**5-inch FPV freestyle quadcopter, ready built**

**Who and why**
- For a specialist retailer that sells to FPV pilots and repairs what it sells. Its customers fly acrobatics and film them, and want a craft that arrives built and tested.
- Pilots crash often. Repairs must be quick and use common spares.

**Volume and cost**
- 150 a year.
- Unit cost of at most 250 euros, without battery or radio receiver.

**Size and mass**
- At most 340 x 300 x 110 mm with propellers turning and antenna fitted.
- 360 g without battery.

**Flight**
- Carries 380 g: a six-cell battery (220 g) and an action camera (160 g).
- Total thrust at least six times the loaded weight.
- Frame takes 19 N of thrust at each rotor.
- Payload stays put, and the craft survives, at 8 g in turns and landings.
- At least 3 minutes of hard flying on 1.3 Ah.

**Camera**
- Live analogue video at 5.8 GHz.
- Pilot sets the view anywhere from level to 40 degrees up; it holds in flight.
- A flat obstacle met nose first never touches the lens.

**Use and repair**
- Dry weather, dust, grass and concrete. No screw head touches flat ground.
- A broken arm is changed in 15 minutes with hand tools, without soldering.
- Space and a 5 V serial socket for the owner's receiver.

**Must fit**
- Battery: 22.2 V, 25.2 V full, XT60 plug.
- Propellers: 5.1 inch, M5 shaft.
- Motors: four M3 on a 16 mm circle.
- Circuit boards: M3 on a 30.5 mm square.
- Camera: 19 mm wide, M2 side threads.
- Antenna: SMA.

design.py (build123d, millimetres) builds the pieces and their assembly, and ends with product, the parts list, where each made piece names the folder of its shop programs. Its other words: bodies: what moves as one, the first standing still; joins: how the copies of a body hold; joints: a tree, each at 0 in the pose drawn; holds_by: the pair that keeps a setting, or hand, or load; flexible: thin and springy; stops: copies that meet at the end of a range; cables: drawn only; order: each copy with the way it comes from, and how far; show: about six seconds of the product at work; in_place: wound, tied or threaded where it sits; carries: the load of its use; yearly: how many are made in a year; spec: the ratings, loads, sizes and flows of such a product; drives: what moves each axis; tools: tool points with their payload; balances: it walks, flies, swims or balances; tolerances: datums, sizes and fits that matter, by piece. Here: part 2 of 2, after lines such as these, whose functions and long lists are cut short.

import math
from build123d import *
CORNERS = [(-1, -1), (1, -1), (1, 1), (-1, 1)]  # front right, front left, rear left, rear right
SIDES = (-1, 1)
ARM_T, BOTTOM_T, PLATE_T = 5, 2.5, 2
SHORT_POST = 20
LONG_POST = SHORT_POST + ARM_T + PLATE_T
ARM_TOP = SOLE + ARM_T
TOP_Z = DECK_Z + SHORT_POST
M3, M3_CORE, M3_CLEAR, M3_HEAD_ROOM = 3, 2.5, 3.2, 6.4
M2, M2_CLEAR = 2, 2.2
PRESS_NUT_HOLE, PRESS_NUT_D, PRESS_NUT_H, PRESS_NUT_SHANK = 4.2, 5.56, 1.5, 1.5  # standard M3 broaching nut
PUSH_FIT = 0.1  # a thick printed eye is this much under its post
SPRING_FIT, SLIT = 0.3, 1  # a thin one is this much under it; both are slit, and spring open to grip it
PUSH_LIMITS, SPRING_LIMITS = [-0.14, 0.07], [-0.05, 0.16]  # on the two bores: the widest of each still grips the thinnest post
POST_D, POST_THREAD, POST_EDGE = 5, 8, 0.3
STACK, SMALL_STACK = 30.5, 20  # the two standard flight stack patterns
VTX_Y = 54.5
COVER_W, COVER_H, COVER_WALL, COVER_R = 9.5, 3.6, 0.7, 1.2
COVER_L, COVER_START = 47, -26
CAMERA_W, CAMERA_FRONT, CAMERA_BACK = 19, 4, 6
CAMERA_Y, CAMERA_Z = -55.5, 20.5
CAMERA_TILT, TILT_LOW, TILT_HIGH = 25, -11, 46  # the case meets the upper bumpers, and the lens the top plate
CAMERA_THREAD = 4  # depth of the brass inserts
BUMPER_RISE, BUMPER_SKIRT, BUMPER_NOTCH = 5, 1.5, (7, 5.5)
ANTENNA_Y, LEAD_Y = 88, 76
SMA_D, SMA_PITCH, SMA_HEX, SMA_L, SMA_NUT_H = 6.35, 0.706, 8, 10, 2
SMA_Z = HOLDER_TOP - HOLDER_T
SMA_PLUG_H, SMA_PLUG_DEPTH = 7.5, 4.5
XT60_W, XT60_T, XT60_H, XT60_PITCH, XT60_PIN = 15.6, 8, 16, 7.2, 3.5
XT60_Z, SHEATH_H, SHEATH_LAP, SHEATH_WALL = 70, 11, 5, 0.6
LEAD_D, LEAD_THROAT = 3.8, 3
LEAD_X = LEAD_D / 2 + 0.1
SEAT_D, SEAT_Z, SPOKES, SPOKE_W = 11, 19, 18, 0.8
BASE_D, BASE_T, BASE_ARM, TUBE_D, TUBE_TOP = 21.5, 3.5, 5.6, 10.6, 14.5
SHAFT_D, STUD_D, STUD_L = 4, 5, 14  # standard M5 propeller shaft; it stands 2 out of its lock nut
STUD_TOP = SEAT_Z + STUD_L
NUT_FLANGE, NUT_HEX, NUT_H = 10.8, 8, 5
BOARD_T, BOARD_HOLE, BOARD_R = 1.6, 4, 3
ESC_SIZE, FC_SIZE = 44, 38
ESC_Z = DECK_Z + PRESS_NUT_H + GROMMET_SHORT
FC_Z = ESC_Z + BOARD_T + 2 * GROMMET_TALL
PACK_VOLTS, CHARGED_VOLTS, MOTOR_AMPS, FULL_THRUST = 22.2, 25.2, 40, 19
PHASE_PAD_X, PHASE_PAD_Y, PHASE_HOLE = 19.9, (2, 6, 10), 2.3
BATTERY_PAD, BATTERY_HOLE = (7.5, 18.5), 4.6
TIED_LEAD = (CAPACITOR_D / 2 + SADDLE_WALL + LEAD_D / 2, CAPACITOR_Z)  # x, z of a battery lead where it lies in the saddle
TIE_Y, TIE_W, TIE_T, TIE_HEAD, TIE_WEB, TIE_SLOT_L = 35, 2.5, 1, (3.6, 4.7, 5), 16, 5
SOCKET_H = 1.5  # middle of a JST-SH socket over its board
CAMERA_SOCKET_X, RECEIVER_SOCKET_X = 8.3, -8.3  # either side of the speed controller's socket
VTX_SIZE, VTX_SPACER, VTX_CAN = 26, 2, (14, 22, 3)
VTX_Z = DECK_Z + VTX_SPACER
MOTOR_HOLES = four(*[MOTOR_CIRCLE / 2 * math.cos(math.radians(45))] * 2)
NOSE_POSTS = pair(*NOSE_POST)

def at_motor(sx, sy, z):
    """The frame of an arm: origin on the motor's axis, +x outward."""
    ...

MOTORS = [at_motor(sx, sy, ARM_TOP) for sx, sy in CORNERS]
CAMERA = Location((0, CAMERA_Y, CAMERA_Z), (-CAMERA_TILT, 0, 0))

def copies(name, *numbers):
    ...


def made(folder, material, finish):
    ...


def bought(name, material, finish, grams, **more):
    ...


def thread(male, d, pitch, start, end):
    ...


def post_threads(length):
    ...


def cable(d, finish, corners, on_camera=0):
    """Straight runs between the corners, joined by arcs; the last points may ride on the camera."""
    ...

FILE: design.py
def motor_lead(sx, sy, k):
    """From the winding, through the wire cover, up past the board's corner and along its edge to one of three side pads."""
    across, x, y, z = (k - 1) * 2 * sx * sy, PHASE_PAD_X + 2 * (2 - k), PHASE_PAD_Y[k], ESC_Z + BOARD_T + 1
    along = [(-7.5, across, 4.6), (-15.5, across, COVER_H / 2), (COVER_START - COVER_L - 0.6, across, COVER_H / 2)]
    corners = [(at_motor(sx, sy, ARM_TOP) * Pos(corner)).position for corner in along]
    corners += [(sx * (x + 1.5), sy * (20.4 + 1.2 * k), z + 0.3), (sx * x, sy * STACK / 2, z + 0.3)]
    corners += [(sx * x, sy * (y + 4.5 - k), z)] if x > PHASE_PAD_X else []
    return cable(1.8, BLACK_WIRE, corners + [(sx * PHASE_PAD_X, sy * y, z - 0.1)])


def battery_lead(side, finish):
    """From its pad, under the cable tie, over the transmitter and up through the antenna holder."""
    (x, y), (tied_x, tied_z), high = BATTERY_PAD, TIED_LEAD, 22
    return cable(LEAD_D, finish, [(side * x, y, ESC_Z + BOARD_T + LEAD_D / 2), (side * tied_x, TIE_Y - 8, tied_z), (side * tied_x, TIE_Y + 3.5, tied_z),
                                  (side * tied_x, TIE_Y + 10, high), (side * LEAD_X, VTX_Y + 6, high), (side * LEAD_X, LEAD_Y, high), (side * LEAD_X, LEAD_Y, TOP_Z + 6),
                                  (side * XT60_PITCH / 2, LEAD_Y, XT60_Z - 10), (side * XT60_PITCH / 2, LEAD_Y, XT60_Z - 2)])


def harness_wire(k, finish):
    x, edge = k - 3.5, -ESC_SIZE / 2
    low, high = ESC_Z + BOARD_T + SOCKET_H, FC_Z + BOARD_T + SOCKET_H
    return cable(0.8, finish, [(x, edge + 1, low), (x, edge - 5.5, low), (x, edge - 5.5, high), (x, 1 - FC_SIZE / 2, high)])


def camera_wire(k, finish):
    """Its hump is the slack for the tilt."""
    x, z = CAMERA_SOCKET_X + 1 - k, FC_Z - SOCKET_H
    back = [(CAMERA * Pos(3 - k, CAMERA_BACK + reach, 5)).position for reach in (4, 0)]
    return cable(0.8, finish, [(x, 1 - FC_SIZE / 2, z), (x, -27, z), (4 - k, -36, z + 5), *back], on_camera=2)


def transmitter_wire(k, finish):
    x, y, z = 1.5 - k, VTX_Y - VTX_SIZE / 2 + 0.8, FC_Z + BOARD_T + SOCKET_H
    return cable(0.8, finish, [(x, FC_SIZE / 2 - 1, z), (x, y, z), (x, y, VTX_Z + BOARD_T)])


def pigtail():
    z = VTX_Z + BOARD_T + VTX_CAN[2] / 2
    return cable(1.8, BLACK_WIRE, [(0, VTX_Y + VTX_SIZE / 2, z), (0, ANTENNA_Y, z), (0, ANTENNA_Y, SMA_Z - 3 * SMA_NUT_H)])


CARBON = "phenolic laminate"
ARM_STOCK = "carbon fibre"
PRINTED = "PA12"
BLACK, WEAVE, STEEL, GOLD = "#2a2a2d plastic", "#232325 plastic", "blackened steel", "brass"
RED_WIRE, BLACK_WIRE, YELLOW_WIRE, WHITE_WIRE = "#d8301c plastic", "black rubber", "yellow plastic", "white plastic"
MOTOR = "brushless outrunner motor 2207, 1750 KV, 25.2 V 40 A, shaft M5"
FPV_CAMERA = "FPV micro camera 19 mm, analogue, 5 V 0.2 A"
VTX = "video transmitter module 5.8 GHz 800 mW, 9 V 0.5 A, 20 x 20 mount"
ANTENNA = "antenna 5.8 GHz, circular polarised, SMA plug"
XT60 = "XT60 battery connector plug with sheath, 60 A lasting, 180 A in bursts"
STRAP = "hook-and-loop battery strap 20 x 250 with steel buckle"
ROTORS = ["front right rotor", "front left rotor", "rear left rotor", "rear right rotor"]
SENSES = [-1, 1, -1, 1]  # seen from above, anticlockwise is positive
PROPELLER_COPIES = ["CW propeller-1", "CCW propeller-1", "CW propeller-2", "CCW propeller-2"]
ABOVE, BELOW = [0, 0, 1], [0, 0, -1]
LOCKED = [
    *zip(copies("Arm screw", 1, 2, 3, 4) + copies("Stack screw", 1, 2, 3, 4), copies("Press nut", *range(1, 9))),
    *zip(copies("Root screw", 1, 2, 3, 4), copies("Short post", 1, 2, 3, 4)),
    *zip(copies("Post screw", *range(1, 13)), copies("Long post", 1, 2) + copies("Short post", 5, 6) + copies("Long post", 1, 2) + copies("Short post", *range(1, 7))),
    *[(f"{name} screw-{k + 1}", f"Motor base-{k // 2 + 1}") for name in ("Motor", "Guard") for k in range(8)],
    *[(f"{name} nut-{n}", f"{name} screw-{n}") for name in ("Stack", "Transmitter") for n in range(1, 5)],
    *[(screw, "Camera-1") for screw in copies("Pivot screw", 1, 2)],  # a dry patch, which is safe beside plastics
]


def motor_turning(n):
    return [f"Motor {part}-{n}" for part in ("bell", "crown", "magnets", "shaft")] + copies("Bearing inner ring", 2 * n - 1, 2 * n)


def motor_fixed(n):
    return [f"Motor {part}-{n}" for part in ("base", "stator", "winding", "sleeve")] + copies("Bearing outer ring", 2 * n - 1, 2 * n)


def put(names, way=ABOVE, travel=30):
    return {"put": names, "from": way, "travel": travel}


def spin(turns, seconds, tilt=0):
    return {"move": {**{rotor: sense * 360 * turn for rotor, sense, turn in zip(ROTORS, SENSES, turns)}, "camera tilt": tilt}, "seconds": seconds, "steady": True}


product = {
    "name": "5-inch FPV freestyle quadcopter",
    "yearly": 150,
    "pieces": {
        "Bottom plate": made("bottom_plate", CARBON, WEAVE),
        "Middle plate": made("middle_plate", CARBON, WEAVE),
        "Top plate": made("top_plate", CARBON, WEAVE),
        "Arm": made("arm", ARM_STOCK, WEAVE),
        "Long post": {**made("long_post", "aluminium 6061-T6", "aluminium"), "threads": post_threads(LONG_POST)},
        "Short post": {**made("short_post", "aluminium 6061-T6", "aluminium"), "threads": post_threads(SHORT_POST)},
        "Battery pad": made("battery_pad", "rubber", "#38383a plastic"),
        "Capacitor saddle": made("capacitor_saddle", "silicone", BLACK),
        "Wire cover": made("wire_cover", "PVC", BLACK),
        "Guard foot": made("guard_foot", PRINTED, BLACK),
        "Lower bumper": made("lower_bumper", PRINTED, BLACK),
        "Upper bumper": made("upper_bumper", PRINTED, BLACK),
        "Camera mount": {**made("camera_mount", PRINTED, BLACK), "flexible": True},
        "Antenna holder": made("antenna_holder", PRINTED, BLACK),
        "Speed controller": made("speed_controller", "FR4", "black plastic"),
        "Flight controller": made("flight_controller", "FR4", "black plastic"),
        "Motor base": bought(MOTOR, "aluminium 7075", "black anodised", 3.4, threads=[thread(False, M3, 0.5, [x, y, 0], [x, y, BASE_T]) for x, y in MOTOR_HOLES]),
        "Motor stator": bought(MOTOR, "silicon steel", "dark grey paint", 7.6),
        "Motor winding": bought(MOTOR, "copper", "copper", 5.5),
        "Motor sleeve": bought(MOTOR, "polyolefin", BLACK, 0.1),
        "Motor bell": bought(MOTOR, "steel", "#d4d3cd paint", 6.2),
        "Motor magnets": bought(MOTOR, "neodymium", "nickel", 4.8),
        "Motor crown": bought(MOTOR, "aluminium 7075", "black anodised", 1.2),
        "Motor shaft": bought(MOTOR, "steel", "steel", 2.6, threads=[thread(True, STUD_D, 0.8, [0, 0, SEAT_Z], [0, 0, STUD_TOP])]),
        "Bearing outer ring": bought(MOTOR, "bearing steel", "steel", 0.6),
        "Bearing inner ring": bought(MOTOR, "bearing steel", "steel", 0.3),
        "CW propeller": bought("propeller 5.1 x 4.1 inch, three blades, clockwise, 5 mm bore", "PC", "#63635e plastic", 4),
        "CCW propeller": bought("propeller 5.1 x 4.1 inch, three blades, anticlockwise, 5 mm bore", "PC", "#63635e plastic", 4),
        "Propeller nut": bought("flanged nylon-insert lock nut M5, low", "aluminium 7075", "black anodised", 0.6, threads=[thread(False, STUD_D, 0.8, [0, 0, 0], [0, 0, NUT_H])]),
        "Camera": bought(FPV_CAMERA, "ABS", BLACK, 3.4,
                         threads=[thread(False, M2, 0.4, [side * CAMERA_W / 2, 0, 0], [side * (CAMERA_W / 2 - CAMERA_THREAD), 0, 0]) for side in SIDES]),
        "Camera lens": bought(FPV_CAMERA, "aluminium", "black anodised", 2.2),
        "Camera glass": bought(FPV_CAMERA, "glass", "#0e1018 plastic", 0.3),
        "Transmitter board": bought(VTX, "FR4", "black plastic", 4),
        "Transmitter shield": bought(VTX, "nickel silver", "nickel", 2.5),
        "Transmitter spacer": bought("nylon spacer M2 x 2", "PA6", "white plastic", 0.03),
        "SMA socket": bought("SMA bulkhead socket on an MMCX pigtail", "brass", GOLD, 3, threads=[thread(True, SMA_D, SMA_PITCH, [0, 0, 0], [0, 0, SMA_L])]),
        "SMA nut": bought("SMA panel nut 1/4-36", "brass", GOLD, 0.4, threads=[thread(False, SMA_D, SMA_PITCH, [0, 0, 0], [0, 0, SMA_NUT_H])]),
        "Antenna plug": bought(ANTENNA, "brass", GOLD, 2.4, threads=[thread(False, SMA_D, SMA_PITCH, [0, 0, 0], [0, 0, SMA_PLUG_DEPTH])]),
        "Antenna stem": bought(ANTENNA, "copper", "#30363f plastic", 2.6),
        "Antenna cap": bought(ANTENNA, "PC", "clear", 0.8),
        "Battery plug": bought(XT60, "PA6", BLACK, 1.4),
        "Plug sheath": bought(XT60, "PA6", "#4b4c52 plastic", 0.9),
        "Plug pin": bought(XT60, "brass", GOLD, 1.1),
        "Capacitor": bought("electrolytic capacitor 680 uF 35 V, low ESR, 10 x 16", "aluminium", "black plastic", 2.2),
        "Grommet": bought("silicone damping grommet M3 for a 4 mm board hole", "silicone", "#d8c21e plastic", 0.1),
        "Front strap": bought(STRAP, "fabric", "#1e1e20 fabric", 4.5),
        "Rear strap": bought(STRAP, "fabric", "#1e1e20 fabric", 4.5),
        "Front buckle": bought(STRAP, "steel", "nickel", 1.4),
        "Rear buckle": bought(STRAP, "steel", "nickel", 1.4),
        "Cable tie": bought("black UV-stabilised nylon cable tie, 2.5 wide, 100 long", "PA6", "black plastic", 0.3),
        "Press nut": bought("broaching press nut M3 for laminates, knurled shank, 4.2 hole", "steel", "zinc steel", 0.3,
                            threads=[thread(False, M3, 0.5, [0, 0, PRESS_NUT_H], [0, 0, -PRESS_NUT_SHANK])]),
        "Post screw": {"bought": "ISO7380 M3x8", "finish": STEEL},
        "Motor screw": {"bought": "ISO7380 M3x8", "finish": STEEL},
        "Guard screw": {"bought": "ISO7380 M3x10", "finish": STEEL},  # 0.15 N m, which puts 15 MPa on the guard's floor
        "Arm screw": {"bought": "ISO7380 M3x12", "finish": STEEL},
        "Root screw": {"bought": "ISO7380 M3x16", "finish": STEEL},
        "Stack screw": {"bought": "ISO7380 M3x18", "finish": STEEL},
        "Stack nut": {"bought": "ISO4035 M3", "finish": "zinc steel"},
        "Pivot screw": {"bought": "ISO4762 M2x5", "finish": STEEL},
        "Pivot washer": {"bought": "ISO7089 M2", "finish": STEEL},
        "Transmitter screw": {"bought": "ISO4762 M2x8", "finish": STEEL},
        "Transmitter nut": {"bought": "ISO4032 M2"},
    },
    "bodies": {
        "frame": ["Bottom plate-1"],
        **{rotor: motor_turning(n) + [PROPELLER_COPIES[n - 1], f"Propeller nut-{n}"] for n, rotor in enumerate(ROTORS, 1)},
        "camera": ["Camera-1", "Camera lens-1", "Camera glass-1", *copies("Pivot screw", 1, 2), *copies("Pivot washer", 1, 2)],
    },
    "joins": [
        *[[screw, mate, "glue"] for screw, mate in LOCKED],
        *[[f"Press nut-{n}", "Middle plate-1", "press"] for n in range(1, 9)],
        *[[f"Wire cover-{n}", f"Arm-{n}", "glue"] for n in range(1, 5)],  # double-sided tape, peeled off to change an arm
        ["Battery pad-1", "Top plate-1", "glue"],
        *[[f"Camera mount-{n}", f"Long post-{n}", "clamp"] for n in (1, 2)],
        *[["Lower bumper-1", f"Long post-{n}", "press"] for n in (1, 2)],
        ["Capacitor-1", "Speed controller-1", "solder"],
        ["Cable tie-1", "Capacitor-1", "tie"],
        ["Cable tie-1", "Capacitor saddle-1", "tie"],
        ["Cable tie-1", "Middle plate-1", "tie"],
        ["Front strap-1", "Top plate-1", "tie"],
        ["Rear strap-1", "Top plate-1", "tie"],
    ],
    "joints": [
        *[{"name": rotor, "type": "hinge", "on": "frame", "moves": rotor, "at": list(place.position), "axis": ABOVE} for rotor, place in zip(ROTORS, MOTORS)],
        {"name": "camera tilt", "type": "hinge", "on": "frame", "moves": "camera", "at": [0, CAMERA_Y, CAMERA_Z], "axis": [-1, 0, 0],
         "range": [TILT_LOW - CAMERA_TILT, TILT_HIGH - CAMERA_TILT], "holds_by": ["Camera-1", "Camera mount-1"]},
    ],
    "stops": [{"joint": "camera tilt", "at": TILT_LOW - CAMERA_TILT, "between": ["Camera-1", "Upper bumper-1"]},
              {"joint": "camera tilt", "at": TILT_HIGH - CAMERA_TILT, "between": ["Camera lens-1", "Top plate-1"]}],
    # Direct drive: 1750 rpm/V gives 5.5 mN m an ampere, so 22 A lasting and 40 A peak; 30,000 rpm under load
    "drives": [{"joint": rotor, "by": [f"Motor stator-{n}", f"Motor bell-{n}"], "rated": 0.12, "peak": 0.21, "speed": 180000} for n, rotor in enumerate(ROTORS, 1)],
    "tools": [{"on": "Top plate-1", "at": [0, 0, TOP_Z + PLATE_T], "payload_kg": 0.38}],  # six-cell pack and action camera
    "balances": True,
    "tolerances": {
        "Lower bumper": {"features": [{"at": [*place, BUMPER_RISE / 2], "d": POST_D - PUSH_FIT, "size": PUSH_LIMITS} for place in NOSE_POSTS]},
        "Camera mount": {"features": [{"at": [0, 0, 0], "d": POST_D - SPRING_FIT, "size": SPRING_LIMITS}]},
    },
    # Rails
    #   22.2 V (25.2 V charged), about 20 A in flight and 160 A in bursts: six-cell pack, XT60 plug, two 12 AWG leads, speed controller
    #     a burst of 5 s warms the leads by 60 K and takes a sixth of a 1.3 Ah pack
    #     the capacitor and a clamp on each board hold surges to 33 V, under the converters' 36 V and the transistors' 40 V
    #   10 V, 0.1 A and 3.3 V, 0.05 A: two step-down converters on the speed controller, for its four gate drivers and four processors
    #   9 V, 2 A: step-down converter on the flight controller, fed by the eight-wire harness, for the video transmitter (0.5 A)
    #   5 V, 2 A: second step-down converter, for the camera (0.2 A) and the socket of the pilot's own radio receiver (0.1 A)
    #   3.3 V, 0.6 A: regulator on the flight controller, for processor, gyro, barometer, video overlay and set-up link
    # Loads and sensors
    #   each motor, 40 A peak: three half bridges of the speed controller, by three 20 AWG leads; its angle is read from the back-EMF
    #   battery current: two shunts with Kelvin taps and an amplifier on the speed controller, 12.5 mV an ampere; with the four throttle signals and the telemetry, by the harness
    #   gyro, accelerometer and barometer: on the flight controller; a TVS array guards the data lines of its USB socket
    #   camera: three wires to the overlay's input; transmitter: four wires from its output; antenna: coaxial pigtail to the SMA socket
    #   radio: the craft is sold without a receiver, and can't be armed until the pilot has plugged one in
    #   stop: in the usual open firmware, disarming or the loss of the radio link opens all bridges; the XT60 plug is the main switch
    #   such craft have no fuse; the flight controller measures the pack's voltage and current and warns in the video
    "cables": [
        *[motor_lead(sx, sy, k) for sx, sy in CORNERS for k in range(3)],
        battery_lead(-1, RED_WIRE),
        battery_lead(1, BLACK_WIRE),
        *[harness_wire(k, finish) for k, finish in enumerate([RED_WIRE, BLACK_WIRE, *[WHITE_WIRE] * 4, YELLOW_WIRE, "green plastic"])],
        *[camera_wire(k, finish) for k, finish in enumerate([RED_WIRE, BLACK_WIRE, YELLOW_WIRE])],
        *[transmitter_wire(k, finish) for k, finish in enumerate([RED_WIRE, BLACK_WIRE, YELLOW_WIRE, WHITE_WIRE])],
        pigtail(),
    ],
    "order": [
        # The frame is built upside down on a jig, with a nest for each post and a pin in each arm's motor relief, so that every screw finds its thread
        put(copies("Short post", *range(1, 7)) + copies("Long post", 1, 2)),
        {"group": "middle deck", "steps": [put(["Middle plate-1"]), put(copies("Press nut", *range(1, 9))), put(copies("Stack screw", 1, 2, 3, 4), BELOW)]},
        put(["@middle deck"], BELOW),
        put(copies("Post screw", 3, 4), BELOW),
        put(copies("Arm", 1, 2, 3, 4), BELOW),
        put(["Bottom plate-1"], BELOW),
        put(copies("Root screw", 1, 2, 3, 4), BELOW),
        put(copies("Arm screw", 1, 2, 3, 4), BELOW),
        put(copies("Post screw", 1, 2), BELOW),
        put(copies("Guard foot", 1, 2, 3, 4), BELOW),
        put(copies("Wire cover", 1, 2, 3, 4)),
        *[put(motor_fixed(n) + motor_turning(n)) for n in range(1, 5)],
        put(copies("Motor screw", *range(1, 9)), BELOW),
        put(copies("Guard screw", *range(1, 9)), BELOW),
        put(["Capacitor saddle-1"]),
        {"group": "speed controller", "steps": [put(["Speed controller-1"]), put(copies("Grommet", 1, 2, 3, 4), BELOW), put(["Capacitor-1"])]},
        put(["@speed controller"]),
        {"put": ["Cable tie-1"], "in_place": "tied"},
        {"group": "flight controller", "steps": [put(["Flight controller-1"]), put(copies("Grommet", 5, 6, 7, 8))]},
        put(["@flight controller"]),
        put(copies("Stack nut", 1, 2, 3, 4)),
        put(copies("Transmitter spacer", 1, 2, 3, 4)),
        put(["Transmitter board-1", "Transmitter shield-1"]),
        put(copies("Transmitter screw", 1, 2, 3, 4)),
        put(copies("Transmitter nut", 1, 2, 3, 4), BELOW),
        {"group": "antenna holder", "steps": [put(["Antenna holder-1"]), put(["SMA socket-1"], BELOW), put(["SMA nut-1"])]},
        put(["@antenna holder"]),
        put(["Lower bumper-1"]),
        {"group": "camera", "steps": [
            put(["Camera-1", "Camera lens-1", "Camera glass-1"]),
            *[put([copy], [side, 0, 0]) for n, side in enumerate(SIDES, 1)
              for copy in (f"Camera mount-{n}", f"Pivot washer-{n}", f"Pivot screw-{n}")]]},
        put(["@camera"], travel=40),
        {"group": "top deck", "steps": [
            put(["Top plate-1"]),
            put(["Battery pad-1"]),
            put(["Front strap-1", "Front buckle-1"], [0, -1, 0], 90),
            put(["Rear strap-1", "Rear buckle-1"], [0, 1, 0], 90),
            put(copies("Upper bumper", 1, 2), [0, -1, 0])]},
        put(["@top deck"]),
        put(copies("Post screw", *range(5, 13))),
        put(["Battery plug-1", "Plug sheath-1", *copies("Plug pin", 1, 2)]),  # soldered on with the speed controller, and only bent upright now
        put(["Antenna plug-1", "Antenna stem-1", "Antenna cap-1"]),
        put(PROPELLER_COPIES),
        put(copies("Propeller nut", 1, 2, 3, 4)),
    ],
    "show": [
        {"move": {"camera tilt": -CAMERA_TILT}, "seconds": 0.6},
        {"move": {"camera tilt": TILT_HIGH - CAMERA_TILT}, "seconds": 0.8},
        spin((1, 1, 1, 1), 1),
        spin((4, 4, 4, 4), 1.2),
        spin((6, 6, 7, 7), 0.9),
        spin((9, 8, 9, 10), 0.9),
        spin((12, 10, 12, 12), 0.9),
    ],
    "carries": [{"on": ["Battery pad-1"], "newtons": 30}],  # the payload at 8 g
    "spec": {"grams": 360, "volts": PACK_VOLTS, "loads": [{"on": f"Arm-{n}", "newtons": FULL_THRUST, "way": ABOVE, "at": list(place.position)} for n, place in enumerate(MOTORS, 1)]},
}
